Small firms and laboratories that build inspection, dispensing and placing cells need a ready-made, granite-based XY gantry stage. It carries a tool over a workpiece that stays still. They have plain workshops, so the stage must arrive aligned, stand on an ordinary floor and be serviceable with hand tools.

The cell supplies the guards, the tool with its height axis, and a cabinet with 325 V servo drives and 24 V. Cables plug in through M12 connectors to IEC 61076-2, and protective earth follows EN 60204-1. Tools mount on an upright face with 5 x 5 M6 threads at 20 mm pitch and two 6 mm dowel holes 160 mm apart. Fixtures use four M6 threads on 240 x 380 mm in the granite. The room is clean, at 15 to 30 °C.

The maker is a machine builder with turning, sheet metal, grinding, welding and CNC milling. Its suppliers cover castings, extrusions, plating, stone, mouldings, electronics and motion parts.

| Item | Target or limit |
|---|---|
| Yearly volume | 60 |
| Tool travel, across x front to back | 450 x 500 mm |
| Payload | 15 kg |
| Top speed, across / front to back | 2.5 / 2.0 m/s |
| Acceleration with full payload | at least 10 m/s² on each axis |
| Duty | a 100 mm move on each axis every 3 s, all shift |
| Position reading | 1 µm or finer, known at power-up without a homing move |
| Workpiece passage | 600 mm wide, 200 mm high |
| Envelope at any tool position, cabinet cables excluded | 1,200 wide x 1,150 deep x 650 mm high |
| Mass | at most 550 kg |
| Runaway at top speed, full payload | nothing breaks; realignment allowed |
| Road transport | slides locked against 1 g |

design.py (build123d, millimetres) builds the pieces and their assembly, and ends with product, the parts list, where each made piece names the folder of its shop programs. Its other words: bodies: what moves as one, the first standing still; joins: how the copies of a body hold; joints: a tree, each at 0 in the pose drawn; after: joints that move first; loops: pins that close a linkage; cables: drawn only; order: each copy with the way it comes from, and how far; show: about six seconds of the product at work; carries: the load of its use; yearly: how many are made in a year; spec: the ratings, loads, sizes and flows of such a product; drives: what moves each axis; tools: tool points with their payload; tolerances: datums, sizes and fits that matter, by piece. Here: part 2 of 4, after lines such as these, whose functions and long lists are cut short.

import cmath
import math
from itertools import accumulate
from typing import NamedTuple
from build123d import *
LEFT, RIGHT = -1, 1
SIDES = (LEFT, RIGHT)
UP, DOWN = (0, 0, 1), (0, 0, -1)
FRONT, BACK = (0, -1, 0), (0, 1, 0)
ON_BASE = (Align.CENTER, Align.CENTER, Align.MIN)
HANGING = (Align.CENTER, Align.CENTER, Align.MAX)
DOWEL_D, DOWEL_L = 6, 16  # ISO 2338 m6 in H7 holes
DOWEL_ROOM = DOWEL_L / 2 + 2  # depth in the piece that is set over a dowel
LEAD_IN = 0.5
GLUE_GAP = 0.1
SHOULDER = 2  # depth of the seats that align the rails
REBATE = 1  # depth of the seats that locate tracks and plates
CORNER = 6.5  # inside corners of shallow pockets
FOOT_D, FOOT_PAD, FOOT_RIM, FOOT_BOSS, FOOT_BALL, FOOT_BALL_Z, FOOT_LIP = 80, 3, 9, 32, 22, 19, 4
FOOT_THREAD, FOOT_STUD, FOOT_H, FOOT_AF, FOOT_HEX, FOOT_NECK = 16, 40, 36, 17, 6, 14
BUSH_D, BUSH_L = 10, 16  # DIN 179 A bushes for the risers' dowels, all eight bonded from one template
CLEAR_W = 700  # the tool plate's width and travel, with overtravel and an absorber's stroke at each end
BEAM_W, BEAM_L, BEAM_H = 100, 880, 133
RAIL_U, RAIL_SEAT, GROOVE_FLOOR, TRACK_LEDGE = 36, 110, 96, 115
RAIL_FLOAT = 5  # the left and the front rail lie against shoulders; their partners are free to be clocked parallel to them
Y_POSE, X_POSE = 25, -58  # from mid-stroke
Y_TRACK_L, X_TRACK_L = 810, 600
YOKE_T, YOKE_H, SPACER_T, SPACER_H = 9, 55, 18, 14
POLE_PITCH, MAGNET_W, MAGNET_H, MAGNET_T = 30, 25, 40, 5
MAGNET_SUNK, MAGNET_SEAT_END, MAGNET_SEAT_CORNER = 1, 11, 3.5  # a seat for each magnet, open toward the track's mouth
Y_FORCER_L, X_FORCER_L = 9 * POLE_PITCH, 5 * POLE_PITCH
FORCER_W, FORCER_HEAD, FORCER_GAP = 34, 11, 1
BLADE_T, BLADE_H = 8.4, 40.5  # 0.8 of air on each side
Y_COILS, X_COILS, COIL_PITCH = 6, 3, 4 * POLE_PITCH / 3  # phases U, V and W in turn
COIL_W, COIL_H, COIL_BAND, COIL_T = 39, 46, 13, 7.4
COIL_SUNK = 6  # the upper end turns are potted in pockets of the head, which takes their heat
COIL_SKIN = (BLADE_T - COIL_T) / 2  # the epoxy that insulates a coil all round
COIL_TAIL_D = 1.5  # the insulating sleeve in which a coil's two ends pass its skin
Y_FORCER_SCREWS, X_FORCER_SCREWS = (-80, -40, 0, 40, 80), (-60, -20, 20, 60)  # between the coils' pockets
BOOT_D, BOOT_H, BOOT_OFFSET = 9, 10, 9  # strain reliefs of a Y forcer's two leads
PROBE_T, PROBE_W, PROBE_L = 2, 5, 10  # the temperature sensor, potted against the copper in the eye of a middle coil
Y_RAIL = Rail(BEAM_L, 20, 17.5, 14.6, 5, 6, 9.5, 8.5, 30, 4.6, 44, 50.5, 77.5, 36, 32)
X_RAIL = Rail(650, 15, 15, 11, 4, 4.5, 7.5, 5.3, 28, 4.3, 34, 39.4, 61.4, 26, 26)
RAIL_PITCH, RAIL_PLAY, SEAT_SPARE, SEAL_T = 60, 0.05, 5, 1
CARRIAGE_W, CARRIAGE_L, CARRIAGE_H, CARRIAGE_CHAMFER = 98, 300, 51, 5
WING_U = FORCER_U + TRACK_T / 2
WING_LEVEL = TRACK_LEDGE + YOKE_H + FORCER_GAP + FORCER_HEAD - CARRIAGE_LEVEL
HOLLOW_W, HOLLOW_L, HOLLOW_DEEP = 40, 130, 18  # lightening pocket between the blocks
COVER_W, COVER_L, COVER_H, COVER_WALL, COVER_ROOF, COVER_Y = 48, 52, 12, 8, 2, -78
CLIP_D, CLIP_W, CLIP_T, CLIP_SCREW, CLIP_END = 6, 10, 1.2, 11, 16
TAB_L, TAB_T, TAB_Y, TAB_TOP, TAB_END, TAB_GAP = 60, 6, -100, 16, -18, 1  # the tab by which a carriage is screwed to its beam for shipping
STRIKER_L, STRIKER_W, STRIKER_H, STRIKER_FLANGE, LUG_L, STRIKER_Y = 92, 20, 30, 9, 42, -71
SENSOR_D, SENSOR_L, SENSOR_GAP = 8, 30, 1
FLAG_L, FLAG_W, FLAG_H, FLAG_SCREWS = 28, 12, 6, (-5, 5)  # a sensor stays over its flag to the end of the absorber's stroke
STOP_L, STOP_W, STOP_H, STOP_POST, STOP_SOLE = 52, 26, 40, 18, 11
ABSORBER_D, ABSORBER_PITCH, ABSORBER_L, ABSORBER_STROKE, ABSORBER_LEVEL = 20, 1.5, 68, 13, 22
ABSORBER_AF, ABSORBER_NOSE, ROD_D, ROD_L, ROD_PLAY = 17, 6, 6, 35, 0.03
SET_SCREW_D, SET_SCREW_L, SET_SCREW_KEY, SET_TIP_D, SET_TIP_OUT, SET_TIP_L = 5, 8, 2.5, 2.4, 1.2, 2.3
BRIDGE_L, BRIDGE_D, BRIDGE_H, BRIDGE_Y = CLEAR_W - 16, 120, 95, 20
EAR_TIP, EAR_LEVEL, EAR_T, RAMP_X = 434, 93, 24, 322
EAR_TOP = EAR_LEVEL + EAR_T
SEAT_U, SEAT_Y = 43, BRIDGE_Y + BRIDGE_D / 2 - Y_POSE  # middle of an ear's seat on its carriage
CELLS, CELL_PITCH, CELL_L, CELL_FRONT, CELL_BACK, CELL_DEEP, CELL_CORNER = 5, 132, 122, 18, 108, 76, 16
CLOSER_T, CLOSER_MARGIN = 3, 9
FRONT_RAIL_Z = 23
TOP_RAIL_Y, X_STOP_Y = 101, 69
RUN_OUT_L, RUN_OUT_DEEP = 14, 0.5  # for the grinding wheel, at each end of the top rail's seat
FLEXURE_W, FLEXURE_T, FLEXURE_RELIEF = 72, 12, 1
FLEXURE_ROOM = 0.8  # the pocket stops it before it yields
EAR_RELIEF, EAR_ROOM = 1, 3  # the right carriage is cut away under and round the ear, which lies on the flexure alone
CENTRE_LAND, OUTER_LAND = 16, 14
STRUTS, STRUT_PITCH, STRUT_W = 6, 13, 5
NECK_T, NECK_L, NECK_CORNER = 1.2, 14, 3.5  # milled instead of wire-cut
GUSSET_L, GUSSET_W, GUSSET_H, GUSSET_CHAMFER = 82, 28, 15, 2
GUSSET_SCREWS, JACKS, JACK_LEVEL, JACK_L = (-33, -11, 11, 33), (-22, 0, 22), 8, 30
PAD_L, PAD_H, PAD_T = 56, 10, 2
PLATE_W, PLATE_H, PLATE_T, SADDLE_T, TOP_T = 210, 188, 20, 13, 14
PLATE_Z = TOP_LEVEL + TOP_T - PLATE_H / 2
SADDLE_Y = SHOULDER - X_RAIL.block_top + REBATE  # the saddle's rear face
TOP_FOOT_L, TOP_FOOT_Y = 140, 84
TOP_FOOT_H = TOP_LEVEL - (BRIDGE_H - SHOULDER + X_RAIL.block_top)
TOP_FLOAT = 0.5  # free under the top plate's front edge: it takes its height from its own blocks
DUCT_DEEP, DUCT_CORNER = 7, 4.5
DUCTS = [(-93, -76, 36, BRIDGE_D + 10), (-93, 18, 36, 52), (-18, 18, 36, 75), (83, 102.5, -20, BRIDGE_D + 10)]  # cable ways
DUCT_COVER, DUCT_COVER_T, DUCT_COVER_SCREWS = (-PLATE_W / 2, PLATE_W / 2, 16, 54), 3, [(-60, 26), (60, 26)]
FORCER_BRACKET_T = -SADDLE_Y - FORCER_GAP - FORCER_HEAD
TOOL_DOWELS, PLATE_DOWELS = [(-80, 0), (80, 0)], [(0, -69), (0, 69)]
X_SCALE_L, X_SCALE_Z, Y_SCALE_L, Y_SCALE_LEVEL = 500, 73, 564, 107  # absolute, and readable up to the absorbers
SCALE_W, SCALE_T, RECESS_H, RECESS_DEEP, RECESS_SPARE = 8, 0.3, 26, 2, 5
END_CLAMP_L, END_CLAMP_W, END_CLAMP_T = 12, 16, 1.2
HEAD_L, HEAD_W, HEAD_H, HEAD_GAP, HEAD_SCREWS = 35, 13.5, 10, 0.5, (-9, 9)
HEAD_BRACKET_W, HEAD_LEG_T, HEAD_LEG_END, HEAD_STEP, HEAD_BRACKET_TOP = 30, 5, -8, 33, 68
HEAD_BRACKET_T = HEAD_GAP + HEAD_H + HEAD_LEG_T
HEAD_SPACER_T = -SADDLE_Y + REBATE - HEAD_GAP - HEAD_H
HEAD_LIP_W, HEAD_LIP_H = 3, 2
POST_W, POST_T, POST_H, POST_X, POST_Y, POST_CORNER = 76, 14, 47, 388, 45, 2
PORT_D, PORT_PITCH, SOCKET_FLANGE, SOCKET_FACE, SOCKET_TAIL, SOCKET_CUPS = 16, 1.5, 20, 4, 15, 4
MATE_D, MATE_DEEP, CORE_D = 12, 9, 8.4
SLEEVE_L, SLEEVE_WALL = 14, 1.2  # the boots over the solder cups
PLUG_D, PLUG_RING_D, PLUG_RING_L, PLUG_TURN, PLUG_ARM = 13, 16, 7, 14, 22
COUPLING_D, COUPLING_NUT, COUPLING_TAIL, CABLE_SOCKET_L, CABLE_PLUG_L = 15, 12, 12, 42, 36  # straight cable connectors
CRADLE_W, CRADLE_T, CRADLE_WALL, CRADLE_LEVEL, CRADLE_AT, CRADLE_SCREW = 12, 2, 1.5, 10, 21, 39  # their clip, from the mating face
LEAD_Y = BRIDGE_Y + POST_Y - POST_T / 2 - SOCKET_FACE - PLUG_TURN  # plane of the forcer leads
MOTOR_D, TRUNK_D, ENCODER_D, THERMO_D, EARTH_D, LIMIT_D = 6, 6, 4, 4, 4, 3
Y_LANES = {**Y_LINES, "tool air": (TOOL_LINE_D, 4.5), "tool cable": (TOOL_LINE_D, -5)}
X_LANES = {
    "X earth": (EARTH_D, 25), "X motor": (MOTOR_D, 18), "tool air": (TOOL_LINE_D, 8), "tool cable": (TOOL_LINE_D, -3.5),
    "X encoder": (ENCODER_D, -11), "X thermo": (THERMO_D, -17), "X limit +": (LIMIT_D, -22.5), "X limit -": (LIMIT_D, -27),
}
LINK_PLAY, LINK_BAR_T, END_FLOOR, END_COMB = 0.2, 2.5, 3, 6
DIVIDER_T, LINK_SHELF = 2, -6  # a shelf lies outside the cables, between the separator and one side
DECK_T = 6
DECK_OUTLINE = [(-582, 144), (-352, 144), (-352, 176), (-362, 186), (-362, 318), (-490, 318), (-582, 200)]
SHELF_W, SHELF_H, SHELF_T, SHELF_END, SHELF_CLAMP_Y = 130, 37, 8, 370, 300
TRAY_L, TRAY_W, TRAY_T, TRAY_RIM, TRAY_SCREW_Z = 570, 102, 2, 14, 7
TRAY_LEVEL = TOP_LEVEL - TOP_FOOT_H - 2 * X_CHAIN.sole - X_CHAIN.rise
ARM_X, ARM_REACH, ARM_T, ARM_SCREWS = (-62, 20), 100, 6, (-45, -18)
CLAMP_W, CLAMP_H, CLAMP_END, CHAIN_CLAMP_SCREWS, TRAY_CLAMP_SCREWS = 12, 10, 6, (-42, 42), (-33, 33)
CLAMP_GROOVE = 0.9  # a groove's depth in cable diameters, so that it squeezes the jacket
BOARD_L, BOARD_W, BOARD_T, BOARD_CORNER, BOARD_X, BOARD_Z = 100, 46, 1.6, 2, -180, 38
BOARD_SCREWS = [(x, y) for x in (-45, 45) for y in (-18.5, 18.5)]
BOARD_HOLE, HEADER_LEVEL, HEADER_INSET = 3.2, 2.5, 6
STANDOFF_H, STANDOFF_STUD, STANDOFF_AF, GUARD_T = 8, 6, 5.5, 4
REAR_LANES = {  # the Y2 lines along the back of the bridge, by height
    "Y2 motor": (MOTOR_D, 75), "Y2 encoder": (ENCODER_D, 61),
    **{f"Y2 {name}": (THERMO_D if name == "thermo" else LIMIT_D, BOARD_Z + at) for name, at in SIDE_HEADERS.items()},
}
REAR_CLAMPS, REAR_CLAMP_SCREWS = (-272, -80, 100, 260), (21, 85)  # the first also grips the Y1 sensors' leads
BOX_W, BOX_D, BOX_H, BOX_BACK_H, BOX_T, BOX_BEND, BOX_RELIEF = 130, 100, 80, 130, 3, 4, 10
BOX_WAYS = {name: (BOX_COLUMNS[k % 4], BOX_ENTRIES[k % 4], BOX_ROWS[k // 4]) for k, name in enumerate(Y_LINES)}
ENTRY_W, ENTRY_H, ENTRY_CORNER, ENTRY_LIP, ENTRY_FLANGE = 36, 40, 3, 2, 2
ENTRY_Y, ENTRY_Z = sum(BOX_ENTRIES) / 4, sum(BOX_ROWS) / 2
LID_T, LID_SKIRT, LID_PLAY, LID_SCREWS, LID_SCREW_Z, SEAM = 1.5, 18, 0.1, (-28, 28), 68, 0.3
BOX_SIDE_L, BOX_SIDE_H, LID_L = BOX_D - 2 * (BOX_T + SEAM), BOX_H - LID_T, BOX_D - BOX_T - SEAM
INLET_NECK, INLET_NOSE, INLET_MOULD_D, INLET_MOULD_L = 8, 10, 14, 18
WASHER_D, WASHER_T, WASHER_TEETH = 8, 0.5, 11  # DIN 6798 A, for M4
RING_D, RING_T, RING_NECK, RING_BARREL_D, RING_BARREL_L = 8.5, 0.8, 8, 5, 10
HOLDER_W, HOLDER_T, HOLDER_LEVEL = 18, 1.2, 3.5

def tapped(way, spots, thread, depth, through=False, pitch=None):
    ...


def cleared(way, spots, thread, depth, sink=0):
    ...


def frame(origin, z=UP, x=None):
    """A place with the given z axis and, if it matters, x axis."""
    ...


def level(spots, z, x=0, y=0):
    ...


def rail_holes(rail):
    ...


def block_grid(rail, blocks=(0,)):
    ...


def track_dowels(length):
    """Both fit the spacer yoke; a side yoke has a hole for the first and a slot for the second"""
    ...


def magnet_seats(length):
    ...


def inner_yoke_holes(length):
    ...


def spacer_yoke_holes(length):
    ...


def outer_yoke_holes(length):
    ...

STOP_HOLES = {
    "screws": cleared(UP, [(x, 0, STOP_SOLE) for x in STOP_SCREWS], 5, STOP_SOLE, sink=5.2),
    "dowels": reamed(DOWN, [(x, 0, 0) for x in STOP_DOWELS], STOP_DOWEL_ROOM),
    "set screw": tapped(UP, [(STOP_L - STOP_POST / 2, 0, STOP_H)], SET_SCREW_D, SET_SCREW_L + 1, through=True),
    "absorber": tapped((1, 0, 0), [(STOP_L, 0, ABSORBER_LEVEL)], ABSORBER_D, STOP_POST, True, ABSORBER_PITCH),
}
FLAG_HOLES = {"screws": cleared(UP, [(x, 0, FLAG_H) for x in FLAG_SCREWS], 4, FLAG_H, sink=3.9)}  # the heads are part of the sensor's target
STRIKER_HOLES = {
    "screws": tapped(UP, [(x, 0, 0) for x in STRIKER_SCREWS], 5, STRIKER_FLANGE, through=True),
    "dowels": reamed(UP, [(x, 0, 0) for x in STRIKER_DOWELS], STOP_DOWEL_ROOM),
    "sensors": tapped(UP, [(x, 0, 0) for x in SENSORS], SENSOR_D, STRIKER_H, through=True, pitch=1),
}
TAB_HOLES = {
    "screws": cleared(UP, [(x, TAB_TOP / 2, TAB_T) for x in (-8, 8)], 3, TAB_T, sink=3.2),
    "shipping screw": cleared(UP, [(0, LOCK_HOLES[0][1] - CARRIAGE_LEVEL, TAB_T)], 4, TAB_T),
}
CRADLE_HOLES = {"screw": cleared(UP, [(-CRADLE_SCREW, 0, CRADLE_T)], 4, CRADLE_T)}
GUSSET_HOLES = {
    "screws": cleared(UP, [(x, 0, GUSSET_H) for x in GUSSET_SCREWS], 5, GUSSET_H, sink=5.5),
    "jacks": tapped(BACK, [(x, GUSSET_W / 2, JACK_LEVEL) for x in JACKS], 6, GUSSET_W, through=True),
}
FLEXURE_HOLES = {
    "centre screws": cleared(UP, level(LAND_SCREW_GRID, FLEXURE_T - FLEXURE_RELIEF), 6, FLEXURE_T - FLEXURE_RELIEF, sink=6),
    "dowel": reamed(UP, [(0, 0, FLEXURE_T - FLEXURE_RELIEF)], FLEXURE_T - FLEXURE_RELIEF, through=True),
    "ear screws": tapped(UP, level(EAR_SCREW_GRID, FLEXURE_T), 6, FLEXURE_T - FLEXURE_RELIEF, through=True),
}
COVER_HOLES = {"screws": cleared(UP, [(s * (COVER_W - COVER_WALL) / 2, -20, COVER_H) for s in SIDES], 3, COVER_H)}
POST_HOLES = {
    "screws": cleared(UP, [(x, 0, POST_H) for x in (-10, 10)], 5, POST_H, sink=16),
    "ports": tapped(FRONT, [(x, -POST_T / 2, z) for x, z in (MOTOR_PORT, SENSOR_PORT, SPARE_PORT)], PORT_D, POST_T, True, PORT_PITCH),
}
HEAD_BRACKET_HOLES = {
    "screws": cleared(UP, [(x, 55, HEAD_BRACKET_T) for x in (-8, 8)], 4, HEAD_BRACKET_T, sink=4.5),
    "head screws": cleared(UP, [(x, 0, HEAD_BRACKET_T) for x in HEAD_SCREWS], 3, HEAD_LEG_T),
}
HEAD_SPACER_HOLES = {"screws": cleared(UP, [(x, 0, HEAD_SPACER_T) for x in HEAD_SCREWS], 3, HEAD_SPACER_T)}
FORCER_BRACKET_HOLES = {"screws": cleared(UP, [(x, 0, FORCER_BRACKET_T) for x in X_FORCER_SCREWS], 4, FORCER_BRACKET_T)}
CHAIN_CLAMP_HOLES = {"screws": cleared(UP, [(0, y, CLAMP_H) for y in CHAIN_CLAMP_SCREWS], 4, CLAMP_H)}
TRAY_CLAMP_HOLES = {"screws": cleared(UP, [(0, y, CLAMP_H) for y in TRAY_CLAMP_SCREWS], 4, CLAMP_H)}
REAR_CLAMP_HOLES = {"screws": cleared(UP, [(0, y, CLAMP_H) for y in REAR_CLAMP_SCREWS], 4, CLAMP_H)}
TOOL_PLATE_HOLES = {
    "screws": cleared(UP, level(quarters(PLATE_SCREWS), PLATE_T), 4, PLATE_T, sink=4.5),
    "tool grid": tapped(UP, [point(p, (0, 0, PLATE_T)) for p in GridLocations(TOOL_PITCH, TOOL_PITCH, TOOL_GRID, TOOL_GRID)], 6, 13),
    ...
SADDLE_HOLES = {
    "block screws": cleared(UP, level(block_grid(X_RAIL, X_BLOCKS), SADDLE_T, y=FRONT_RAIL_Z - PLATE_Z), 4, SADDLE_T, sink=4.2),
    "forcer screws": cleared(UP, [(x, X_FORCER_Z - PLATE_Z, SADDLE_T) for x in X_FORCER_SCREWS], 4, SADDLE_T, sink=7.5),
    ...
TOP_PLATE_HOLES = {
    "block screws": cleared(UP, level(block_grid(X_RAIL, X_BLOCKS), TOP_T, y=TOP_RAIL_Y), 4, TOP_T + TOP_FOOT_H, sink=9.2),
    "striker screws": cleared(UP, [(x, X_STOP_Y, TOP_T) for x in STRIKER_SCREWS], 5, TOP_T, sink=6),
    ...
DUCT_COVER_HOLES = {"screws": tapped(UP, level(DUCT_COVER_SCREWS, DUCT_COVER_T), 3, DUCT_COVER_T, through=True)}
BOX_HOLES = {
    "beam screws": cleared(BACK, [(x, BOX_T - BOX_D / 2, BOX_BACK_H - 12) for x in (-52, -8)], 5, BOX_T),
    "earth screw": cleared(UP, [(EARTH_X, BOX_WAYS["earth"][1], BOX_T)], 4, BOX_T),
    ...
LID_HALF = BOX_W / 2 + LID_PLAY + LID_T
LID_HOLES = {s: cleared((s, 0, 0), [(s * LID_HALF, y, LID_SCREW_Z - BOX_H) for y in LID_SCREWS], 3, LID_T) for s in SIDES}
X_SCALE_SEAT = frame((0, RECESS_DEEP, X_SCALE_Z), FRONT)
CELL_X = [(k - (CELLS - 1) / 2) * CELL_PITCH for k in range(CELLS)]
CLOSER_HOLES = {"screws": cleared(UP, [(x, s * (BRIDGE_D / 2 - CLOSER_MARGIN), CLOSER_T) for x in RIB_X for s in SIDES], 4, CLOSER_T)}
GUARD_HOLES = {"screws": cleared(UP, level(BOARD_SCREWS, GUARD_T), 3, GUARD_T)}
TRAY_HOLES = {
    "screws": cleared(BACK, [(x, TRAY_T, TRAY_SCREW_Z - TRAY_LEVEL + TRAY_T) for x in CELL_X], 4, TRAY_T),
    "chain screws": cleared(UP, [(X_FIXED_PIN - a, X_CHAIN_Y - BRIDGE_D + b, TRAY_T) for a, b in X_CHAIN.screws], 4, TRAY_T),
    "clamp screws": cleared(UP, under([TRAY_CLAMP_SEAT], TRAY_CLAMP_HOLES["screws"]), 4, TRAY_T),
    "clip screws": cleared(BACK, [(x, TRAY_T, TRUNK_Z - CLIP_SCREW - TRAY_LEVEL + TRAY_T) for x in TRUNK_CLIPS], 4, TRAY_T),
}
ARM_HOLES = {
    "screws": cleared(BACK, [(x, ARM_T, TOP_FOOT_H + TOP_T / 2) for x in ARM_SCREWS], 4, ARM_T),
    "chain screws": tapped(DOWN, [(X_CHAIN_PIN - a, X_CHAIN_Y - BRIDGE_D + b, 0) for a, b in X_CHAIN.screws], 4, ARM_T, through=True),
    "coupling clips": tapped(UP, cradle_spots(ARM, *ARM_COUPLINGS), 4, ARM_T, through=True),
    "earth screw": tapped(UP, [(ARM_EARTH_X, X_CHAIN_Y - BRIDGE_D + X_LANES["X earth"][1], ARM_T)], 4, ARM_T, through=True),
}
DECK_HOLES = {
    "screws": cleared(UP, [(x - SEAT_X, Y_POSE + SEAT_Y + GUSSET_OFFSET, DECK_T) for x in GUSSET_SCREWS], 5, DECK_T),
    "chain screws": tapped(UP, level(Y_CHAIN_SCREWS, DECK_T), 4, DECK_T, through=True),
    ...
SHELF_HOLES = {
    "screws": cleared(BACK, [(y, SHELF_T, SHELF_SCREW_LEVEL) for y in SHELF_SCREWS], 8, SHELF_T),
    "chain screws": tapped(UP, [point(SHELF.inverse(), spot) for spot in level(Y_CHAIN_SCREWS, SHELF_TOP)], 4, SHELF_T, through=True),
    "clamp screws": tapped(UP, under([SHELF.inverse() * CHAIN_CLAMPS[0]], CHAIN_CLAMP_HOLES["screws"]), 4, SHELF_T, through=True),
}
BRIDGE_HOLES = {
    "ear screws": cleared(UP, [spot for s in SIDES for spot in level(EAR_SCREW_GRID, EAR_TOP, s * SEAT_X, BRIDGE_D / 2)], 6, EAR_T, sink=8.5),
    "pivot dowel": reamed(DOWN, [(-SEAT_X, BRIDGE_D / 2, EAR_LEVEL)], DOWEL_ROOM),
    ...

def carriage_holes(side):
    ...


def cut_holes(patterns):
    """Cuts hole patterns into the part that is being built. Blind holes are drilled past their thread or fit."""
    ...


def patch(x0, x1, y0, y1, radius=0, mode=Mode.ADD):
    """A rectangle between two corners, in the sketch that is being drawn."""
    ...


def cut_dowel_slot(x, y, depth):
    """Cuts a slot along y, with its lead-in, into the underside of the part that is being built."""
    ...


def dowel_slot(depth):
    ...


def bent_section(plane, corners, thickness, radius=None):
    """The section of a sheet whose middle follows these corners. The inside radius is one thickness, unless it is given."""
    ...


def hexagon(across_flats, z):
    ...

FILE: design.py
def make_chain_shelf():
    with BuildPart() as shelf:
        with BuildSketch(Plane.YZ.offset(-BEAM_L / 2)):
            patch(0, SHELF_W, 0, SHELF_T)
            patch(0, SHELF_T, 0, SHELF_H)
        extrude(amount=BEAM_L / 2 + SHELF_END)
        cut_holes(SHELF_HOLES)
    return shelf.part


def make_stop_block():
    with BuildPart() as block:
        with BuildSketch(Plane.XZ):
            patch(0, STOP_L, 0, STOP_SOLE)
            patch(STOP_L - STOP_POST, STOP_L, 0, STOP_H)
        extrude(amount=STOP_W / 2, both=True)
        cut_holes(STOP_HOLES)
    return block.part


def make_limit_flag():
    with BuildPart() as flag:
        Box(FLAG_L, FLAG_W, FLAG_H, align=ON_BASE)
        cut_holes(FLAG_HOLES)
    return flag.part


# ---------------------------------------------------------------- magnet tracks


def yoke(length, height, thickness, holes, seats_at=None):
    with BuildPart() as bar:
        Box(length, height, thickness, align=(Align.CENTER, Align.MIN, Align.MIN))
        if seats_at is not None:
            with BuildSketch(Plane.XY.offset(seats_at)):
                for seat in magnet_seats(length):
                    patch(*seat, MAGNET_SEAT_CORNER)
            extrude(amount=MAGNET_SUNK, both=True, mode=Mode.SUBTRACT)
            dowel = holes(length)["dowel"]
            with Locations(frame((*track_dowels(length)[1], seats_at), -Vector(dowel.way), BACK)):
                add(dowel_slot(dowel.depth), mode=Mode.SUBTRACT)
        cut_holes(holes(length))
    return bar.part


def make_y_inner_yoke():
    return yoke(Y_TRACK_L, YOKE_H, YOKE_T, inner_yoke_holes, seats_at=YOKE_T)


def make_y_spacer_yoke():
    return yoke(Y_TRACK_L, SPACER_H, SPACER_T, spacer_yoke_holes)


def make_y_outer_yoke():
    return yoke(Y_TRACK_L, YOKE_H, YOKE_T, outer_yoke_holes, seats_at=0)


def make_x_inner_yoke():
    return yoke(X_TRACK_L, YOKE_H, YOKE_T, inner_yoke_holes, seats_at=YOKE_T)


def make_x_spacer_yoke():
    return yoke(X_TRACK_L, SPACER_H, SPACER_T, spacer_yoke_holes)


def make_x_outer_yoke():
    return yoke(X_TRACK_L, YOKE_H, YOKE_T, outer_yoke_holes, seats_at=0)


# ---------------------------------------------------------------- Y carriages

BLOCK_SEAT = (RAIL_U - Y_RAIL.block_w / 2, RAIL_U + Y_RAIL.block_w / 2 + 2)
EAR_POCKET = (-2 * CORNER, EAR_TIP - CLEAR_W / 2 + EAR_ROOM, SEAT_Y - BRIDGE_D / 2 - EAR_ROOM, SEAT_Y + BRIDGE_D / 2 + EAR_ROOM)


def y_carriage(side):
    with BuildPart() as carriage:
        with BuildSketch(Plane.XZ):
            patch(0, CARRIAGE_W, 0, CARRIAGE_H)
            patch(0, WING_U, WING_LEVEL, CARRIAGE_H)
            patch(*BLOCK_SEAT, 0, SHOULDER, mode=Mode.SUBTRACT)
        extrude(amount=CARRIAGE_L / 2, both=True)
        chamfer(carriage.edges().filter_by(Axis.X).group_by(Axis.Z)[-1], CARRIAGE_CHAMFER)
        with BuildSketch():
            with Locations((RAIL_U, 0)):
                RectangleRounded(HOLLOW_W, HOLLOW_L, CORNER)
        extrude(amount=HOLLOW_DEEP, mode=Mode.SUBTRACT)
        if side == RIGHT:  # the flexure's pocket
            with BuildSketch(Plane.XY.offset(CARRIAGE_H)):
                with Locations((SEAT_U, SEAT_Y)):
                    RectangleRounded(FLEXURE_W + 2 * FLEXURE_ROOM, BRIDGE_D + 2 * FLEXURE_ROOM, CORNER)
            extrude(amount=-FLEXURE_T, mode=Mode.SUBTRACT)
            with BuildSketch(Plane.XY.offset(CARRIAGE_H)):
                patch(*EAR_POCKET, CORNER)
            extrude(amount=-EAR_RELIEF, mode=Mode.SUBTRACT)
        else:
            mirror(about=Plane.YZ, mode=Mode.REPLACE)
        cut_holes(carriage_holes(side))
    return carriage.part


def make_left_carriage():
    return y_carriage(LEFT)


def make_right_carriage():
    return y_carriage(RIGHT)


STRUT_L = BRIDGE_D / 2 - OUTER_LAND - CENTRE_LAND / 2  # from land to land
WINDOWS = [((k - STRUTS / 2) * STRUT_PITCH, s * (CENTRE_LAND + STRUT_L) / 2) for s in SIDES for k in range(STRUTS + 1)]


def flexure_window():
    """What lies between two struts: its wide ends leave their necks."""
    with BuildSketch() as window:
        with Locations(*[(0, s * (STRUT_L - NECK_L) / 2) for s in SIDES]):
            RectangleRounded(STRUT_PITCH - NECK_T, NECK_L, NECK_CORNER)
        Rectangle(STRUT_PITCH - STRUT_W, STRUT_L - NECK_L)
    return window.sketch


def make_flexure():
    """A centre land and two outer lands on necked struts: it gives along x only"""
    with BuildPart() as flexure:
        with BuildSketch():
            RectangleRounded(FLEXURE_W, BRIDGE_D, CORNER - FLEXURE_ROOM)
            with Locations(*WINDOWS):
                add(flexure_window(), mode=Mode.SUBTRACT)
        extrude(amount=FLEXURE_T)
        with BuildSketch(Plane.YZ):  # only the lands touch the carriage and the ear
            patch(OUTER_LAND - BRIDGE_D / 2, BRIDGE_D / 2 - OUTER_LAND, FLEXURE_T - FLEXURE_RELIEF, FLEXURE_T)
            for s in SIDES:
                patch(s * CENTRE_LAND / 2, s * BRIDGE_D, 0, FLEXURE_RELIEF)
        extrude(amount=FLEXURE_W, both=True, mode=Mode.SUBTRACT)
        cut_holes(FLEXURE_HOLES)
    return flexure.part


def make_gusset():
    with BuildPart() as gusset:
        Box(GUSSET_L, GUSSET_W, GUSSET_H, align=ON_BASE)
        chamfer(gusset.edges().filter_by(Axis.X).group_by(Axis.Z)[-1].sort_by(Axis.Y)[-1], GUSSET_CHAMFER)
        cut_holes(GUSSET_HOLES)
    return gusset.part


def make_striker():
    """A steel lug that meets the absorbers and carries the limit sensors; its flange passes over an absorber's nose."""
    with BuildPart() as striker:
        Box(STRIKER_L, STRIKER_W, STRIKER_FLANGE, align=HANGING)
        Box(LUG_L, STRIKER_W, STRIKER_H, align=HANGING)
        cut_holes(STRIKER_HOLES)
    return striker.part


def make_lock_tab():
    with BuildPart() as tab:
        with BuildSketch(Plane.YZ):
            patch(0, TAB_TOP, 0, TAB_T)
            patch(TAB_END, 0, TAB_GAP, TAB_T)
        extrude(amount=TAB_L / 2, both=True)
        cut_holes(TAB_HOLES)
    return tab.part


COVER_ROOM = (COVER_WALL - COVER_W / 2, COVER_W / 2 - COVER_WALL, 3 - COVER_L / 2, COVER_L, CORNER)


def make_lead_cover():
    with BuildPart() as cover:
        with BuildSketch():
            RectangleRounded(COVER_W, COVER_L, POST_CORNER)
        extrude(amount=COVER_H)
        with BuildSketch():
            patch(*COVER_ROOM)
        extrude(amount=COVER_H - COVER_ROOF, mode=Mode.SUBTRACT)
        cut_holes(COVER_HOLES)
    return cover.part


def make_head_bracket():
    with BuildPart() as bracket:
        with BuildSketch(Plane.YZ):
            patch(HEAD_STEP, HEAD_BRACKET_TOP, 0, HEAD_BRACKET_T)
            patch(HEAD_LEG_END, HEAD_STEP, HEAD_BRACKET_T - HEAD_LEG_T, HEAD_BRACKET_T)
        extrude(amount=HEAD_BRACKET_W / 2, both=True)
        cut_holes(HEAD_BRACKET_HOLES)
    return bracket.part


def make_chain_deck():
    with BuildPart() as deck:
        with BuildSketch() as outline:
            Polygon(*DECK_OUTLINE, align=None)
            fillet(outline.vertices(), DECK_T / 2)
        extrude(amount=DECK_T)
        cut_holes(DECK_HOLES)
    return deck.part


# ---------------------------------------------------------------- bridge

RAMP_TOP_X = RAMP_X + EAR_TOP - BRIDGE_H  # the ramps rise at 45 degrees
X_TRACK_POCKET = (-X_TRACK_L / 2 - CORNER, X_TRACK_L / 2 + CORNER, -2 * CORNER, YOKE_H, CORNER)
TOP_RAIL_END = X_RAIL.length / 2 + CORNER
TOP_RAIL_POCKET = (-TOP_RAIL_END, TOP_RAIL_END, TOP_RAIL_Y - X_RAIL.width / 2 - RAIL_FLOAT, TOP_RAIL_Y + X_RAIL.width / 2 + SEAT_SPARE, CORNER)
RUN_OUTS = [(s * (TOP_RAIL_END - RUN_OUT_L), s * TOP_RAIL_END, *TOP_RAIL_POCKET[2:]) for s in SIDES]
FRONT_RAIL_GROOVE = (FRONT_RAIL_Z - X_RAIL.width / 2, FRONT_RAIL_Z + X_RAIL.width / 2 + SEAT_SPARE)


def make_bridge():
    with BuildPart() as bridge:
        with BuildSketch(Plane.XZ):
            Polygon((0, 0), (BRIDGE_L / 2, 0), (BRIDGE_L / 2, EAR_LEVEL), (EAR_TIP, EAR_LEVEL), (EAR_TIP, EAR_TOP),
                    (RAMP_TOP_X, EAR_TOP), (RAMP_X, BRIDGE_H), (0, BRIDGE_H), align=None)
            mirror(about=Plane.YZ)
        extrude(amount=BRIDGE_D, dir=BACK)
        with BuildSketch():  # cells between ribs
            for x in CELL_X:
                patch(x - CELL_L / 2, x + CELL_L / 2, CELL_FRONT, CELL_BACK, CELL_CORNER)
        extrude(amount=CELL_DEEP, mode=Mode.SUBTRACT)
        for pocket, depth in ((X_TRACK_POCKET, REBATE), (TOP_RAIL_POCKET, SHOULDER), *[(end, SHOULDER + RUN_OUT_DEEP) for end in RUN_OUTS]):
            with BuildSketch(Plane.XY.offset(BRIDGE_H - depth)):
                patch(*pocket)
            extrude(amount=EAR_T, mode=Mode.SUBTRACT)
        with BuildSketch(Plane.XZ):
            patch(-EAR_TIP, EAR_TIP, *FRONT_RAIL_GROOVE)
        extrude(amount=-SHOULDER, mode=Mode.SUBTRACT)
        with BuildSketch(Plane(X_SCALE_SEAT)):
            RectangleRounded(X_SCALE_L + 2 * RECESS_SPARE, RECESS_H, CORNER)
        extrude(amount=RECESS_DEEP, mode=Mode.SUBTRACT)
        cut_holes(BRIDGE_HOLES)
    return bridge.part


def make_closing_plate():
    """Shuts the bridge's cells, which makes it a box against twisting."""
    with BuildPart() as plate:
        with BuildSketch():
            RectangleRounded(BRIDGE_L, BRIDGE_D, BOARD_CORNER)
        extrude(amount=CLOSER_T)
        cut_holes(CLOSER_HOLES)
    return plate.part


def make_connector_bracket():
    with BuildPart() as bracket:
        with BuildSketch(Plane.XZ):
            patch(-POST_W / 2, POST_W / 2, 0, POST_H, POST_CORNER)
        extrude(amount=POST_T / 2, both=True)
        cut_holes(POST_HOLES)
    return bracket.part


TRAY_H = TRAY_RIM - TRAY_LEVEL + TRAY_T


def make_chain_tray():
    with BuildPart() as tray:
        extrude(bent_section(Plane.YZ, [(TRAY_T / 2, TRAY_H), (TRAY_T / 2, TRAY_T / 2), (TRAY_W, TRAY_T / 2)], TRAY_T), TRAY_L / 2, both=True)
        cut_holes(TRAY_HOLES)
    return tray.part


def cable_clamp(lanes, screws, holes):
    """A bar with a groove for each cable."""
    with BuildPart() as clamp:
        with BuildSketch(Plane.YZ):
            patch(screws[0] - CLAMP_END, screws[1] + CLAMP_END, 0, CLAMP_H)
            for diameter, lane in lanes.values():
                patch(lane - diameter / 2, lane + diameter / 2, 0, CLAMP_GROOVE * diameter, mode=Mode.SUBTRACT)
        extrude(amount=CLAMP_W / 2, both=True)
        cut_holes(holes)
    return clamp.part


def make_chain_clamp():
    return cable_clamp(Y_LANES, CHAIN_CLAMP_SCREWS, CHAIN_CLAMP_HOLES)


def make_bridge_clamp():
    return cable_clamp(REAR_LANES, REAR_CLAMP_SCREWS, REAR_CLAMP_HOLES)


def make_tray_clamp():
    return cable_clamp(X_LANES, TRAY_CLAMP_SCREWS, TRAY_CLAMP_HOLES)


def make_axis_board():
    with BuildPart() as board:
        with BuildSketch():
            RectangleRounded(BOARD_L, BOARD_W, BOARD_CORNER)
            with Locations(*BOARD_SCREWS):
                Circle(BOARD_HOLE / 2, mode=Mode.SUBTRACT)
        extrude(amount=BOARD_T)
    return board.part


def make_board_guard():
    with BuildPart() as guard:
        with BuildSketch():
            RectangleRounded(BOARD_L, BOARD_W, BOARD_CORNER)
        extrude(amount=GUARD_T)
        cut_holes(GUARD_HOLES)
    return guard.part


# ---------------------------------------------------------------- X carriage

SADDLE_SEATS = {  # from, to
    "block seat": (FRONT_RAIL_Z - PLATE_Z - X_RAIL.block_w / 2 - 2, FRONT_RAIL_Z - PLATE_Z + X_RAIL.block_w / 2),
    "head spacer seat": (X_SCALE_Z - PLATE_Z - HEAD_W / 2 - 2, X_SCALE_Z - PLATE_Z + HEAD_W / 2 + HEAD_LIP_W),
    "top plate seat": (PLATE_H / 2 - TOP_T - TOP_FLOAT, PLATE_H / 2 + 10),
}


def make_saddle():
    with BuildPart() as saddle:
        Box(PLATE_W, PLATE_H, SADDLE_T, align=ON_BASE)
        with BuildSketch():
            for seat in SADDLE_SEATS.values():
                patch(-PLATE_W / 2, PLATE_W / 2, *seat)
        extrude(amount=REBATE, mode=Mode.SUBTRACT)
        cut_holes(SADDLE_HOLES)
    return saddle.part


def duct_outline():
    with BuildSketch() as ducts:
        for duct in DUCTS:
            patch(*duct)
        fillet(ducts.vertices(), DUCT_CORNER)
    return ducts.sketch


def make_top_plate():
    with BuildPart() as plate:
        with BuildSketch():
            patch(-PLATE_W / 2, PLATE_W / 2, SADDLE_Y - REBATE, BRIDGE_D)
        extrude(amount=TOP_T)
        with BuildSketch():
            patch(-TOP_FOOT_L / 2, TOP_FOOT_L / 2, TOP_FOOT_Y, BRIDGE_D)
        extrude(amount=-TOP_FOOT_H)
        extrude(duct_outline(), DUCT_DEEP, dir=UP, mode=Mode.SUBTRACT)
        cut_holes(TOP_PLATE_HOLES)
    return plate.part

def make_duct_cover():
    """Keeps the cables in their ducts, off the magnet track that passes beneath."""
    with BuildPart() as cover:
        with BuildSketch():
            patch(*DUCT_COVER, DUCT_COVER_T)
        extrude(amount=DUCT_COVER_T)
        cut_holes(DUCT_COVER_HOLES)
    return cover.part


def make_tool_plate():
    with BuildPart() as plate:
        Box(PLATE_W, PLATE_H, PLATE_T, align=ON_BASE)
        cut_dowel_slot(*PLATE_DOWELS[1], DOWEL_ROOM)  # the upper dowel only aims the plate
        cut_holes(TOOL_PLATE_HOLES)
    return plate.part


def make_forcer_bracket():
    with BuildPart() as bracket:
        Box(X_FORCER_L, FORCER_W, FORCER_BRACKET_T, align=ON_BASE)
        cut_holes(FORCER_BRACKET_HOLES)
    return bracket.part


def make_head_spacer():
    """The read head lies against its lip, and the lip against a shoulder of the saddle"""
    with BuildPart() as spacer:
        with BuildSketch(Plane.YZ):
            patch(-HEAD_W / 2, HEAD_W / 2, 0, HEAD_SPACER_T)
            patch(HEAD_W / 2, HEAD_W / 2 + HEAD_LIP_W, -HEAD_LIP_H, HEAD_SPACER_T)
        extrude(amount=HEAD_L / 2, both=True)
        cut_holes(HEAD_SPACER_HOLES)
    return spacer.part


ARM_H = TOP_FOOT_H + TOP_T


def make_chain_arm():
    """Tows the X chain from the back of the top plate"""
    with BuildPart() as arm:
        with BuildSketch(Plane.YZ.offset(ARM_X[0])):
            patch(0, ARM_REACH, 0, ARM_T)
            patch(0, ARM_T, 0, ARM_H)
        extrude(amount=ARM_X[1] - ARM_X[0])
        cut_holes(ARM_HOLES)
    return arm.part


# ---------------------------------------------------------------- connector box


def make_connector_box():
    x, y, z = (BOX_W - BOX_T) / 2, (BOX_D - BOX_T) / 2, BOX_T / 2
    with BuildPart() as box:
        extrude(bent_section(Plane.XZ, [(-x, BOX_SIDE_H), (-x, z), (x, z), (x, BOX_SIDE_H)], BOX_T, BOX_BEND), BOX_D / 2 - BOX_RELIEF, both=True)
        extrude(bent_section(Plane.YZ, [(-y, BOX_BACK_H), (-y, z), (y, z), (y, BOX_H)], BOX_T, BOX_BEND), BOX_W / 2 - BOX_RELIEF, both=True)
        with BuildSketch(Plane.YZ.offset(-x), Plane.YZ.offset(x)):  # above the bend reliefs the walls meet in a seam
            patch(-BOX_SIDE_L / 2, BOX_SIDE_L / 2, BOX_RELIEF, BOX_SIDE_H)
        with BuildSketch(Plane.XZ.offset(y)):
            patch(-BOX_W / 2, BOX_W / 2, BOX_RELIEF, BOX_BACK_H)
        with BuildSketch(Plane.XZ.offset(-y)):
            patch(-BOX_W / 2, BOX_W / 2, BOX_RELIEF, BOX_SIDE_H)
        extrude(amount=BOX_T / 2, both=True)
        with BuildSketch(Plane.YZ.offset(-BOX_W / 2)):
            with Locations((ENTRY_Y, ENTRY_Z)):
                RectangleRounded(ENTRY_W, ENTRY_H, ENTRY_CORNER)
        extrude(amount=BOX_T, mode=Mode.SUBTRACT)
        cut_holes(BOX_HOLES)
    return box.part


def make_box_lid():
    x, z = LID_HALF - LID_T / 2, LID_T / 2
    with BuildPart() as lid:
        section = bent_section(Plane.XZ.offset(-BOX_D / 2), [(-x, -LID_SKIRT), (-x, z), (x, z), (x, -LID_SKIRT)], LID_T)
        extrude(section, LID_L, dir=FRONT)
        cut_holes(LID_HOLES)
    return lid.part


# ---------------------------------------------------------------- bought parts


def rail_section(rail, play=0):
    w, n, h = rail.width / 2 + play, rail.waist / 2 + play, rail.height
    half = [(w, 0), (w, 0.45 * h), (n, 0.58 * h), (n, 0.68 * h), (w, 0.8 * h), (w, 0.95 * h + play), (w - 0.05 * h, h + play)]
    with BuildSketch(Plane.YZ) as section:
        Polygon(*half, *[(-y, z) for y, z in reversed(half)], align=None)
    return section.sketch


def make_rail(rail):
    with BuildPart() as bar:
        extrude(rail_section(rail), rail.length / 2, both=True)
        with Locations(*rail_holes(rail).spots):
            CounterBoreHole(rail.hole / 2, rail.head / 2, rail.sink)
    return bar.part


def block_holes(rail):
    return {"screws": tapped(UP, level(block_grid(rail), rail.block_top), rail.screw, rail.screw + 1, through=True)}


def make_block(rail):
    with BuildPart() as block:
        with Locations((0, 0, rail.block_top)):
            Box(rail.block_l, rail.block_w, rail.block_top - rail.block_gap - SEAL_T, align=HANGING)
        chamfer(block.edges().filter_by(Axis.X).group_by(Axis.Z)[-1], LEAD_IN)
        extrude(rail_section(rail, RAIL_PLAY), rail.block_l, both=True, mode=Mode.SUBTRACT)
        cut_holes(block_holes(rail))
    return block.part


def make_block_caps(rail):
    """The two end caps that turn a block's balls round, with their wipers, grease ports and bottom seals."""
    half = rail.block_w / 2 - 0.5
    with BuildPart() as caps:
        with BuildSketch(Plane.YZ.offset(rail.block_l / 2)):
            patch(-half, half, rail.block_gap, rail.block_top - 1.5)
        extrude(amount=(rail.capped_l - rail.block_l) / 2)
        fillet(caps.edges().filter_by(Axis.X).group_by(Axis.Z)[-1], 1.5)
        with BuildSketch(Plane.YZ.offset(rail.capped_l / 2)):
            with Locations((0, rail.block_top - 6.5)):
                Circle(3)
                Circle(1, mode=Mode.SUBTRACT)
        extrude(amount=3)
        mirror(about=Plane.YZ)
        with Locations((0, 0, rail.block_gap)):
            Box(rail.block_l, 2 * half, SEAL_T, align=ON_BASE)
        extrude(rail_section(rail, RAIL_PLAY), rail.capped_l, both=True, mode=Mode.SUBTRACT)
    return caps.part


def forcer_holes(screws):
    return {"screws": tapped(UP, [(x, 0, 0) for x in screws], 4, 8)}


def coil_seats(coils):
    return [p * frame((0, 0, COIL_SUNK - FORCER_HEAD - COIL_H / 2), FRONT) for p in GridLocations(COIL_PITCH, 0, coils, 1).local_locations]


def probe_seat(coils):
    """In the eye of a middle coil, flat against its innermost turn."""
    return Pos(coil_seats(coils)[coils // 2].position) * Pos(COIL_BAND + (PROBE_T - COIL_W) / 2, 0, 0)


def coil_rooms(coils):
    """The room that the coils take with their skins."""
    with BuildPart() as rooms:
        with BuildSketch(*[Plane(seat) for seat in coil_seats(coils)]):
            RectangleRounded(COIL_W + 2 * COIL_SKIN, COIL_H + 2 * COIL_SKIN, COIL_BAND + 1 + COIL_SKIN)
        extrude(amount=BLADE_T / 2, both=True)
    return rooms.part


def make_winding(coils):
    """Flat coils side by side, which fill the blade; their turns and the wires to the leads are left out"""
    with BuildPart() as winding:
        with BuildSketch(*[Plane(seat) for seat in coil_seats(coils)]):
            RectangleRounded(COIL_W, COIL_H, COIL_BAND + 1)
            RectangleRounded(COIL_W - 2 * COIL_BAND, COIL_H - 2 * COIL_BAND, 1, mode=Mode.SUBTRACT)
        extrude(amount=COIL_T / 2, both=True)
    return winding.part


def make_blade(length, coils):
    """The epoxy that the winding and its temperature sensor are potted in."""
    potted = [make_winding(coils), probe_seat(coils) * make_coil_sensor()]
    with BuildPart() as blade:
        with Locations((0, 0, -FORCER_HEAD)):
            Box(length, BLADE_T, BLADE_H, align=HANGING)
        add(coil_rooms(coils))
        add(potted, mode=Mode.SUBTRACT)
        with Locations(*[Pos(seat.position) * Pos(0, 0, COIL_H / 2) for seat in coil_seats(coils)]):
            Cylinder(COIL_TAIL_D / 2, COIL_SKIN, align=ON_BASE, mode=Mode.SUBTRACT)
    return blade.part


def forcer(length, coils, screws, boots=()):
    """The head that carries the blade, with a pocket for each coil's end turns."""
    with BuildPart() as head:
        Box(length, FORCER_W, FORCER_HEAD, align=HANGING)
        add(coil_rooms(coils), mode=Mode.SUBTRACT)
        if boots:
            with Locations(*boots):
                Cone(BOOT_D / 2, BOOT_D / 2 - 1, BOOT_H, align=ON_BASE)
        cut_holes(forcer_holes(screws))
    return head.part


def make_y_forcer():
    return forcer(Y_FORCER_L, Y_COILS, Y_FORCER_SCREWS, [(LEAD_Y - Y_POSE, s * BOOT_OFFSET) for s in SIDES])


def make_x_forcer():
    return forcer(X_FORCER_L, X_COILS, X_FORCER_SCREWS)


def make_coil_sensor():
    with BuildPart() as probe:
        Box(PROBE_T, PROBE_W, PROBE_L)
    return probe.part


def make_magnet():
    with BuildPart() as magnet:
        Box(MAGNET_W, MAGNET_H, MAGNET_T, align=ON_BASE)
    return magnet.part


def make_scale(length):
    with BuildPart() as tape:
        Box(length, SCALE_W, SCALE_T, align=ON_BASE)
    return tape.part


def make_scale_clamp():
    with BuildPart() as clamp:
        with BuildSketch():
            RectangleRounded(END_CLAMP_L, END_CLAMP_W, 3)
        extrude(amount=END_CLAMP_T)
        Box(END_CLAMP_L, SCALE_W + 2 * GLUE_GAP, SCALE_T, align=ON_BASE, mode=Mode.SUBTRACT)
    return clamp.part


READ_HEAD_HOLES = {"screws": tapped(UP, [(x, 0, HEAD_H) for x in HEAD_SCREWS], 3, 6)}


def make_read_head():
    with BuildPart() as head:
        Box(HEAD_L, HEAD_W, HEAD_H, align=ON_BASE)
        fillet(head.edges().filter_by(Axis.Z), 1.5)
        Box(10, SCALE_W, 0.5, align=ON_BASE, mode=Mode.SUBTRACT)  # the window
        cut_holes(READ_HEAD_HOLES)
    return head.part


def make_limit_sensor():
    with BuildPart() as sensor:
        Cylinder(SENSOR_D / 2, SENSOR_L, align=ON_BASE)
        chamfer(sensor.edges().filter_by(GeomType.CIRCLE), LEAD_IN)
    return sensor.part


def make_shock_absorber():
    """The threaded body, from its hexagon nose back; its piston, oil and return spring are left out"""
    with BuildPart() as body:
        with Locations((0, 0, -ABSORBER_NOSE)):
            Cylinder(ABSORBER_D / 2, ABSORBER_L - ABSORBER_NOSE, align=HANGING)
        chamfer(body.edges().sort_by(Axis.Z)[0], 1)
        extrude(hexagon(ABSORBER_AF, 0), -ABSORBER_NOSE)
        Cylinder(ROD_D / 2 + ROD_PLAY, ROD_L, align=HANGING, mode=Mode.SUBTRACT)
    return body.part


def make_absorber_rod():
    with BuildPart() as rod:
        with Locations((0, 0, ABSORBER_STROKE)):
            Cylinder(ROD_D / 2, ROD_L, align=HANGING)
        chamfer(rod.edges().sort_by(Axis.Z)[-1], LEAD_IN)
    return rod.part


def make_set_screw():
    with BuildPart() as screw:
        with Locations((0, 0, SET_TIP_OUT)):
            Cylinder(SET_SCREW_D / 2, SET_SCREW_L - SET_TIP_OUT, align=ON_BASE)
        chamfer(screw.edges().filter_by(GeomType.CIRCLE), LEAD_IN)
        Cylinder(SET_TIP_D / 2, SET_TIP_L, align=ON_BASE, mode=Mode.SUBTRACT)
        extrude(hexagon(SET_SCREW_KEY, SET_SCREW_L), -3, mode=Mode.SUBTRACT)
    return screw.part


def make_set_screw_tip():
    with BuildPart() as tip:
        Cylinder(SET_TIP_D / 2, SET_TIP_L, align=ON_BASE)
    return tip.part


def make_dowel_bush():
    with BuildPart() as bush:
        Cylinder(BUSH_D / 2, BUSH_L, align=ON_BASE)
        Hole(DOWEL_D / 2)
        chamfer(bush.edges().filter_by(GeomType.CIRCLE), LEAD_IN)
    return bush.part


def make_wear_pad():
    with BuildPart() as pad:
        Box(PAD_L, PAD_H, PAD_T, align=ON_BASE)
    return pad.part


def make_ball_tipped_screw():
    with BuildPart() as screw:
        with Locations((0, 0, 1.2)):
            Cylinder(3, JACK_L - 1.2, align=ON_BASE)
        chamfer(screw.edges().filter_by(GeomType.CIRCLE), LEAD_IN)
        with Locations((0, 0, 1.4)):
            Sphere(2)
        split(bisect_by=Plane.XY)  # the ball's flat
        extrude(hexagon(3, JACK_L), -4, mode=Mode.SUBTRACT)
    return screw.part


def make_foot_stud():
    with BuildPart() as stud:
        with Locations((0, 0, FOOT_H)):
            Cylinder(FOOT_THREAD / 2, FOOT_STUD, align=ON_BASE)
        chamfer(stud.edges().sort_by(Axis.Z)[-1], 1)
        extrude(hexagon(FOOT_AF, FOOT_H), -FOOT_HEX)
        with Locations((0, 0, FOOT_BALL_Z)):
            Sphere(FOOT_BALL / 2)
            Cylinder(FOOT_NECK / 2, FOOT_H - FOOT_HEX - FOOT_BALL_Z, align=ON_BASE)
    return stud.part


def make_foot_base():
    top = FOOT_BALL_Z + FOOT_LIP
    with BuildPart() as base:
        with BuildSketch(Plane.XZ):
            Polygon((0, FOOT_PAD), (FOOT_D / 2, FOOT_PAD), (FOOT_D / 2, FOOT_RIM), (FOOT_BOSS / 2 + FOOT_LIP, FOOT_BALL_Z), (FOOT_BOSS / 2, top), (0, top), align=None)
        revolve(axis=Axis.Z)
        with Locations((0, 0, FOOT_BALL_Z)):
            Sphere(FOOT_BALL / 2 + 0.03, mode=Mode.SUBTRACT)
    return base.part


def make_foot_pad():
    """The pads' grip on the floor is about three times the motors' peak thrust."""
    with BuildPart() as pad:
        Cylinder(FOOT_D / 2 - 2, FOOT_PAD, align=ON_BASE)
    return pad.part


def cheek_outline(chain, pin, far, other_pin=None):
    """One layer of a link's side: round about its own pin, and hollow about its neighbour's."""
    with BuildSketch(Plane.XZ) as outline:
        patch(pin, far, -chain.height / 2, chain.height / 2)
        with Locations((pin, 0)):
            Circle(chain.height / 2)
        if other_pin is not None:
            with Locations((other_pin, 0)):
                Circle(chain.height / 2 + LINK_PLAY, mode=Mode.SUBTRACT)
    return outline.sketch


def add_eye(chain, far, other_pin=None):
    """The outer layer of one side, with the hole for the neighbour's pin."""
    side = Pos(0, chain.width / 2, 0)
    extrude(side * cheek_outline(chain, 0, far, other_pin), chain.cheek, dir=FRONT)
    with Locations(frame(side.position, BACK)):
        Cylinder(chain.height / 8 + LINK_PLAY, chain.cheek, align=HANGING, mode=Mode.SUBTRACT)


def add_pin(chain, pin, far, other_pin=None):
    """The inner layer of one side, with its pin."""
    y = chain.width / 2 - chain.cheek - LINK_PLAY
    extrude(Pos(0, y, 0) * cheek_outline(chain, pin, far, other_pin), chain.cheek, dir=FRONT)
    with Locations(frame((pin, y, 0), BACK)):
        Cylinder(chain.height / 8, chain.cheek, align=ON_BASE)


def make_chain_link(chain):
    """Two stepped sides, two crossbars, a separator and a shelf; the stop dogs inside the sides are left out"""
    notch = (chain.pitch - chain.bar) / 2
    with BuildPart() as link:
        add_eye(chain, chain.pitch - notch, chain.pitch)
        add_pin(chain, chain.pitch, notch, 0)
        mirror(about=Plane.XZ)
        with Locations(*[(chain.pitch / 2, 0, s * (chain.height - LINK_BAR_T) / 2) for s in SIDES]):
            Box(chain.bar, chain.width, LINK_BAR_T)
        with Locations((chain.pitch / 2, chain.separator, 0)):
            Box(chain.bar / 2, DIVIDER_T, chain.height)
        with BuildSketch(Plane.XY.offset(LINK_SHELF)):
            patch(notch, chain.pitch - notch, 2 * (chain.cheek + LINK_PLAY) - chain.width / 2, chain.separator)
        extrude(amount=DIVIDER_T / 2, both=True)
    return link.part


def make_chain_end(chain, moving, floor):
    """An end bracket with its strain relief comb. `floor` is 1 if it is screwed down on the inside of the bend, else -1."""
    way = 1 if moving else -1
    with BuildPart() as end:
        if moving:
            add_eye(chain, chain.end_l)
        else:
            add_pin(chain, 0, -chain.end_l)
        mirror(about=Plane.XZ)
        with BuildSketch(Plane.XZ):
            patch(way * (chain.height / 2 + 3), way * chain.end_l, floor * chain.sole, floor * (chain.sole - END_FLOOR))
            patch(way * (chain.end_l - END_COMB), way * chain.end_l, floor * chain.sole, -floor * MOTOR_D)
        extrude(amount=chain.width / 2, both=True)
        for diameter, lane in chain.lanes.values():
            with Locations(frame((way * chain.end_l, lane, 0), (way, 0, 0))):
                Cylinder(diameter / 2, END_COMB, align=HANGING, mode=Mode.SUBTRACT)
        cut_holes({"screws": cleared((0, 0, floor), [(way * a, b, floor * chain.sole) for a, b in chain.screws], 4, END_FLOOR)})
    return end.part


def make_socket_shell():
    with BuildPart() as shell:
        Cylinder(SOCKET_FLANGE / 2, SOCKET_FACE, align=ON_BASE)
        extrude(hexagon(SOCKET_FLANGE - 2, 0), SOCKET_FACE, mode=Mode.INTERSECT)
        Cylinder(PORT_D / 2, SOCKET_TAIL, align=HANGING)
        with Locations((0, 0, SOCKET_FACE)):
            CounterBoreHole(CORE_D / 2, MATE_D / 2, MATE_DEEP)
    return shell.part


def make_socket_insert():
    with BuildPart() as core:
        with Locations((0, 0, SOCKET_FACE - 1)):
            Cylinder(CORE_D / 2, SOCKET_FACE - 1 + SOCKET_TAIL + SOCKET_CUPS, align=HANGING)
            with PolarLocations(2.7, 4, 45):
                Cylinder(0.5, 6, align=HANGING, mode=Mode.SUBTRACT)
            with Locations((CORE_D / 2, 0)):
                Box(1.6, 1.2, MATE_DEEP - 1, align=HANGING, mode=Mode.SUBTRACT)  # the keyway
    return core.part


def make_boot(cable_d):
    """Shrunk over a socket's solder cups and its cable, so that no finger reaches them."""
    core, tail = CORE_D / 2 + GLUE_GAP, cable_d / 2 + GLUE_GAP
    bore = [(core, 0), (core, SOCKET_CUPS + 1), (tail, SLEEVE_L - 4), (tail, SLEEVE_L)]
    with BuildPart() as boot:
        with BuildSketch(Plane.XZ):
            Polygon(*[(r + SLEEVE_WALL, z) for r, z in bore], *reversed(bore), align=None)
        revolve(axis=Axis.Z)
    return boot.part


def make_inlet_shell():
    with BuildPart() as shell:
        Cylinder(SOCKET_FLANGE / 2, SOCKET_FACE, align=HANGING)
        extrude(hexagon(SOCKET_FLANGE - 2, 0), -SOCKET_FACE, mode=Mode.INTERSECT)
        Cylinder(PORT_D / 2, INLET_NECK, align=ON_BASE)
        Cylinder(MATE_D / 2, INLET_NECK + INLET_NOSE, align=ON_BASE)
        chamfer(shell.edges().sort_by(Axis.Z)[-1], LEAD_IN)
        Hole(CORE_D / 2)
    return shell.part


def make_inlet_insert(contacts, pin_d):
    """Pins, so that the cabinet's live cables end in sockets; behind them the moulding that holds the cable."""
    with BuildPart() as core:
        with Locations((0, 0, -SOCKET_FACE)):
            Cylinder(CORE_D / 2, SOCKET_FACE + INLET_NECK, align=ON_BASE)
            Cone(MOTOR_D / 2 + 1.5, INLET_MOULD_D / 2, INLET_MOULD_L, align=HANGING)
        with Locations((0, 0, INLET_NECK)):
            with PolarLocations(2.7, contacts, 180 / contacts):
                Cylinder(pin_d / 2, 6, align=ON_BASE)
            with Locations((CORE_D / 2 - 0.4, 0)):
                Box(0.6, 0.9, MATE_DEEP - 1, align=ON_BASE)  # the key
    return core.part


def add_plug_nose():
    Cylinder(MATE_D / 2, MATE_DEEP - 0.5, align=HANGING)
    Cylinder(CORE_D / 2 + 0.15, MATE_DEEP, align=HANGING, mode=Mode.SUBTRACT)
    with Locations((CORE_D / 2, 0)):
        Box(1.2, 0.9, MATE_DEEP - 2, align=HANGING)  # the key


def make_angled_plug():
    with BuildPart() as plug:
        Cylinder(PLUG_D / 2, PLUG_TURN + PLUG_D / 2, align=ON_BASE)
        fillet(plug.edges().group_by(Axis.Z)[-1], 1.5)
        Cylinder(PLUG_RING_D / 2, PLUG_RING_L, align=ON_BASE)
        with Locations(frame((0, 0, PLUG_TURN), (1, 0, 0))):
            Cone(PLUG_D / 2 - 1.7, MOTOR_D / 2 + 1, PLUG_ARM, align=ON_BASE)
        add_plug_nose()
    return plug.part


def add_coupling_body(length, way):
    """The knurled ring, grip and cable sleeve of a straight connector, from its mating face along z."""
    tail = MOTOR_D / 2 + 1
    corners = [(0, 0), (COUPLING_D / 2, 0), (COUPLING_D / 2, COUPLING_NUT), (PLUG_D / 2, COUPLING_NUT), (PLUG_D / 2, length - COUPLING_TAIL),
               (tail + 1, length - COUPLING_TAIL), (tail, length), (0, length)]
    with BuildSketch(Plane.XZ) as profile:
        Polygon(*[(r, way * z) for r, z in corners][::way], align=None)
    revolve(profile.sketch, Axis.Z)


def make_cable_socket(contacts, pin_d):
    """On the cable from the drive, so that live contacts are sunk."""
    with BuildPart() as socket:
        add_coupling_body(CABLE_SOCKET_L, -1)
        Cylinder(MATE_D / 2, MATE_DEEP, align=HANGING, mode=Mode.SUBTRACT)
        with Locations((0, 0, -1)):
            Cylinder(CORE_D / 2, MATE_DEEP - 1, align=HANGING)
            with PolarLocations(2.7, contacts, 180 / contacts):
                Cylinder(pin_d / 2, 6, align=HANGING, mode=Mode.SUBTRACT)
            with Locations((CORE_D / 2, 0)):
                Box(1.6, 1.2, MATE_DEEP - 1, align=HANGING, mode=Mode.SUBTRACT)  # the keyway
    return socket.part


def make_cable_plug():
    with BuildPart() as plug:
        add_coupling_body(CABLE_PLUG_L, 1)
        add_plug_nose()
    return plug.part


def make_coupling_clip():
    """A sprung ring, open at the top, on a foot with one screw."""
    with BuildPart() as clip:
        with BuildSketch():
            patch(-CRADLE_SCREW - CRADLE_W / 2, -CRADLE_AT + CRADLE_W / 2, -CRADLE_W / 2, CRADLE_W / 2, 1)
        extrude(amount=CRADLE_T)
        with BuildSketch(Plane.YZ.offset(-CRADLE_AT)):
            patch(-CRADLE_W / 3, CRADLE_W / 3, 0, CRADLE_LEVEL)
            with Locations((0, CRADLE_LEVEL)):
                Circle(PLUG_D / 2 + CRADLE_WALL)
                Circle(PLUG_D / 2, mode=Mode.SUBTRACT)
                Rectangle(0.9 * PLUG_D, PLUG_D, align=(Align.CENTER, Align.MIN), mode=Mode.SUBTRACT)
        extrude(amount=CRADLE_W / 2, both=True)
        cut_holes(CRADLE_HOLES)
    return clip.part


def make_blanking_plug():
    with BuildPart() as plug:
        Cylinder(SOCKET_FLANGE / 2 - 0.5, 3, align=ON_BASE)
        fillet(plug.edges().group_by(Axis.Z)[-1], 1)
        Cylinder(PORT_D / 2, 8, align=HANGING)
        extrude(hexagon(6, 3), -4, mode=Mode.SUBTRACT)
    return plug.part


def make_entry_plate():
    """Buttoned into the box's wall, it grips eight cables; the slits by which they are laid in are left out"""
    with BuildPart() as plate:
        with BuildSketch():
            RectangleRounded(ENTRY_W, ENTRY_H, ENTRY_CORNER)
        extrude(amount=BOX_T)
        with BuildSketch(Plane.XY.offset(-ENTRY_FLANGE), Plane.XY.offset(BOX_T)):
            RectangleRounded(ENTRY_W + 2 * ENTRY_LIP, ENTRY_H + 2 * ENTRY_LIP, ENTRY_CORNER + ENTRY_LIP)
        extrude(amount=ENTRY_FLANGE)
        for name, (_, y, z) in BOX_WAYS.items():
            with Locations((y - ENTRY_Y, z - ENTRY_Z)):
                Hole(Y_LANES[name][0] / 2)
    return plate.part


def make_cable_clip():
    with BuildPart() as clip:
        with BuildSketch(Plane.XZ):
            patch(0, CLIP_END, 0, 2 * CLIP_T)
            with Locations((0, CLIP_D / 2 + CLIP_T)):
                Circle(CLIP_D / 2 + CLIP_T)
                Circle(CLIP_D / 2, mode=Mode.SUBTRACT)
        extrude(amount=CLIP_W / 2, both=True)
        with Locations((CLIP_SCREW, 0)):
            Hole(2.2)
    return clip.part


def make_lead_holder():
    with BuildPart() as holder:
        with BuildSketch():
            RectangleRounded(HOLDER_W, HOLDER_W, 2)
        extrude(amount=HOLDER_T)
        with BuildSketch(Plane.YZ):
            patch(-HOLDER_LEVEL, HOLDER_LEVEL, 0, HOLDER_LEVEL)
            with Locations((0, HOLDER_LEVEL)):
                Circle(HOLDER_LEVEL)
                Circle(EARTH_D / 2, mode=Mode.SUBTRACT)
                Rectangle(0.7 * EARTH_D, EARTH_D, align=(Align.CENTER, Align.MIN), mode=Mode.SUBTRACT)
        extrude(amount=HOLDER_W / 4, both=True)
    return holder.part


def make_earth_terminal():
    with BuildPart() as terminal:
        with BuildSketch():
            Circle(RING_D / 2)
            patch(0, RING_NECK + 2, -1.7, 1.7)
            Circle(2.15, mode=Mode.SUBTRACT)
        extrude(amount=RING_T)
        with Locations(frame((RING_NECK, 0, RING_BARREL_D / 2 + GLUE_GAP), (1, 0, 0))):
            Cylinder(RING_BARREL_D / 2, RING_BARREL_L, align=ON_BASE)
    return terminal.part


def make_toothed_washer():
    with BuildPart() as washer:
        with BuildSketch():
            Circle(WASHER_D / 2)
            Circle(2.15, mode=Mode.SUBTRACT)
            with PolarLocations(WASHER_D / 2, WASHER_TEETH):
                Rectangle(1.8, 0.6, mode=Mode.SUBTRACT)
        extrude(amount=WASHER_T)
    return washer.part


def make_standoff():
    with BuildPart() as standoff:
        extrude(hexagon(STANDOFF_AF, 0), STANDOFF_H)
        Cylinder(1.5, STANDOFF_STUD, align=HANGING)
        with Locations((0, 0, STANDOFF_H)):
            Cylinder(1.5, STANDOFF_STUD, align=HANGING, mode=Mode.SUBTRACT)
    return standoff.part
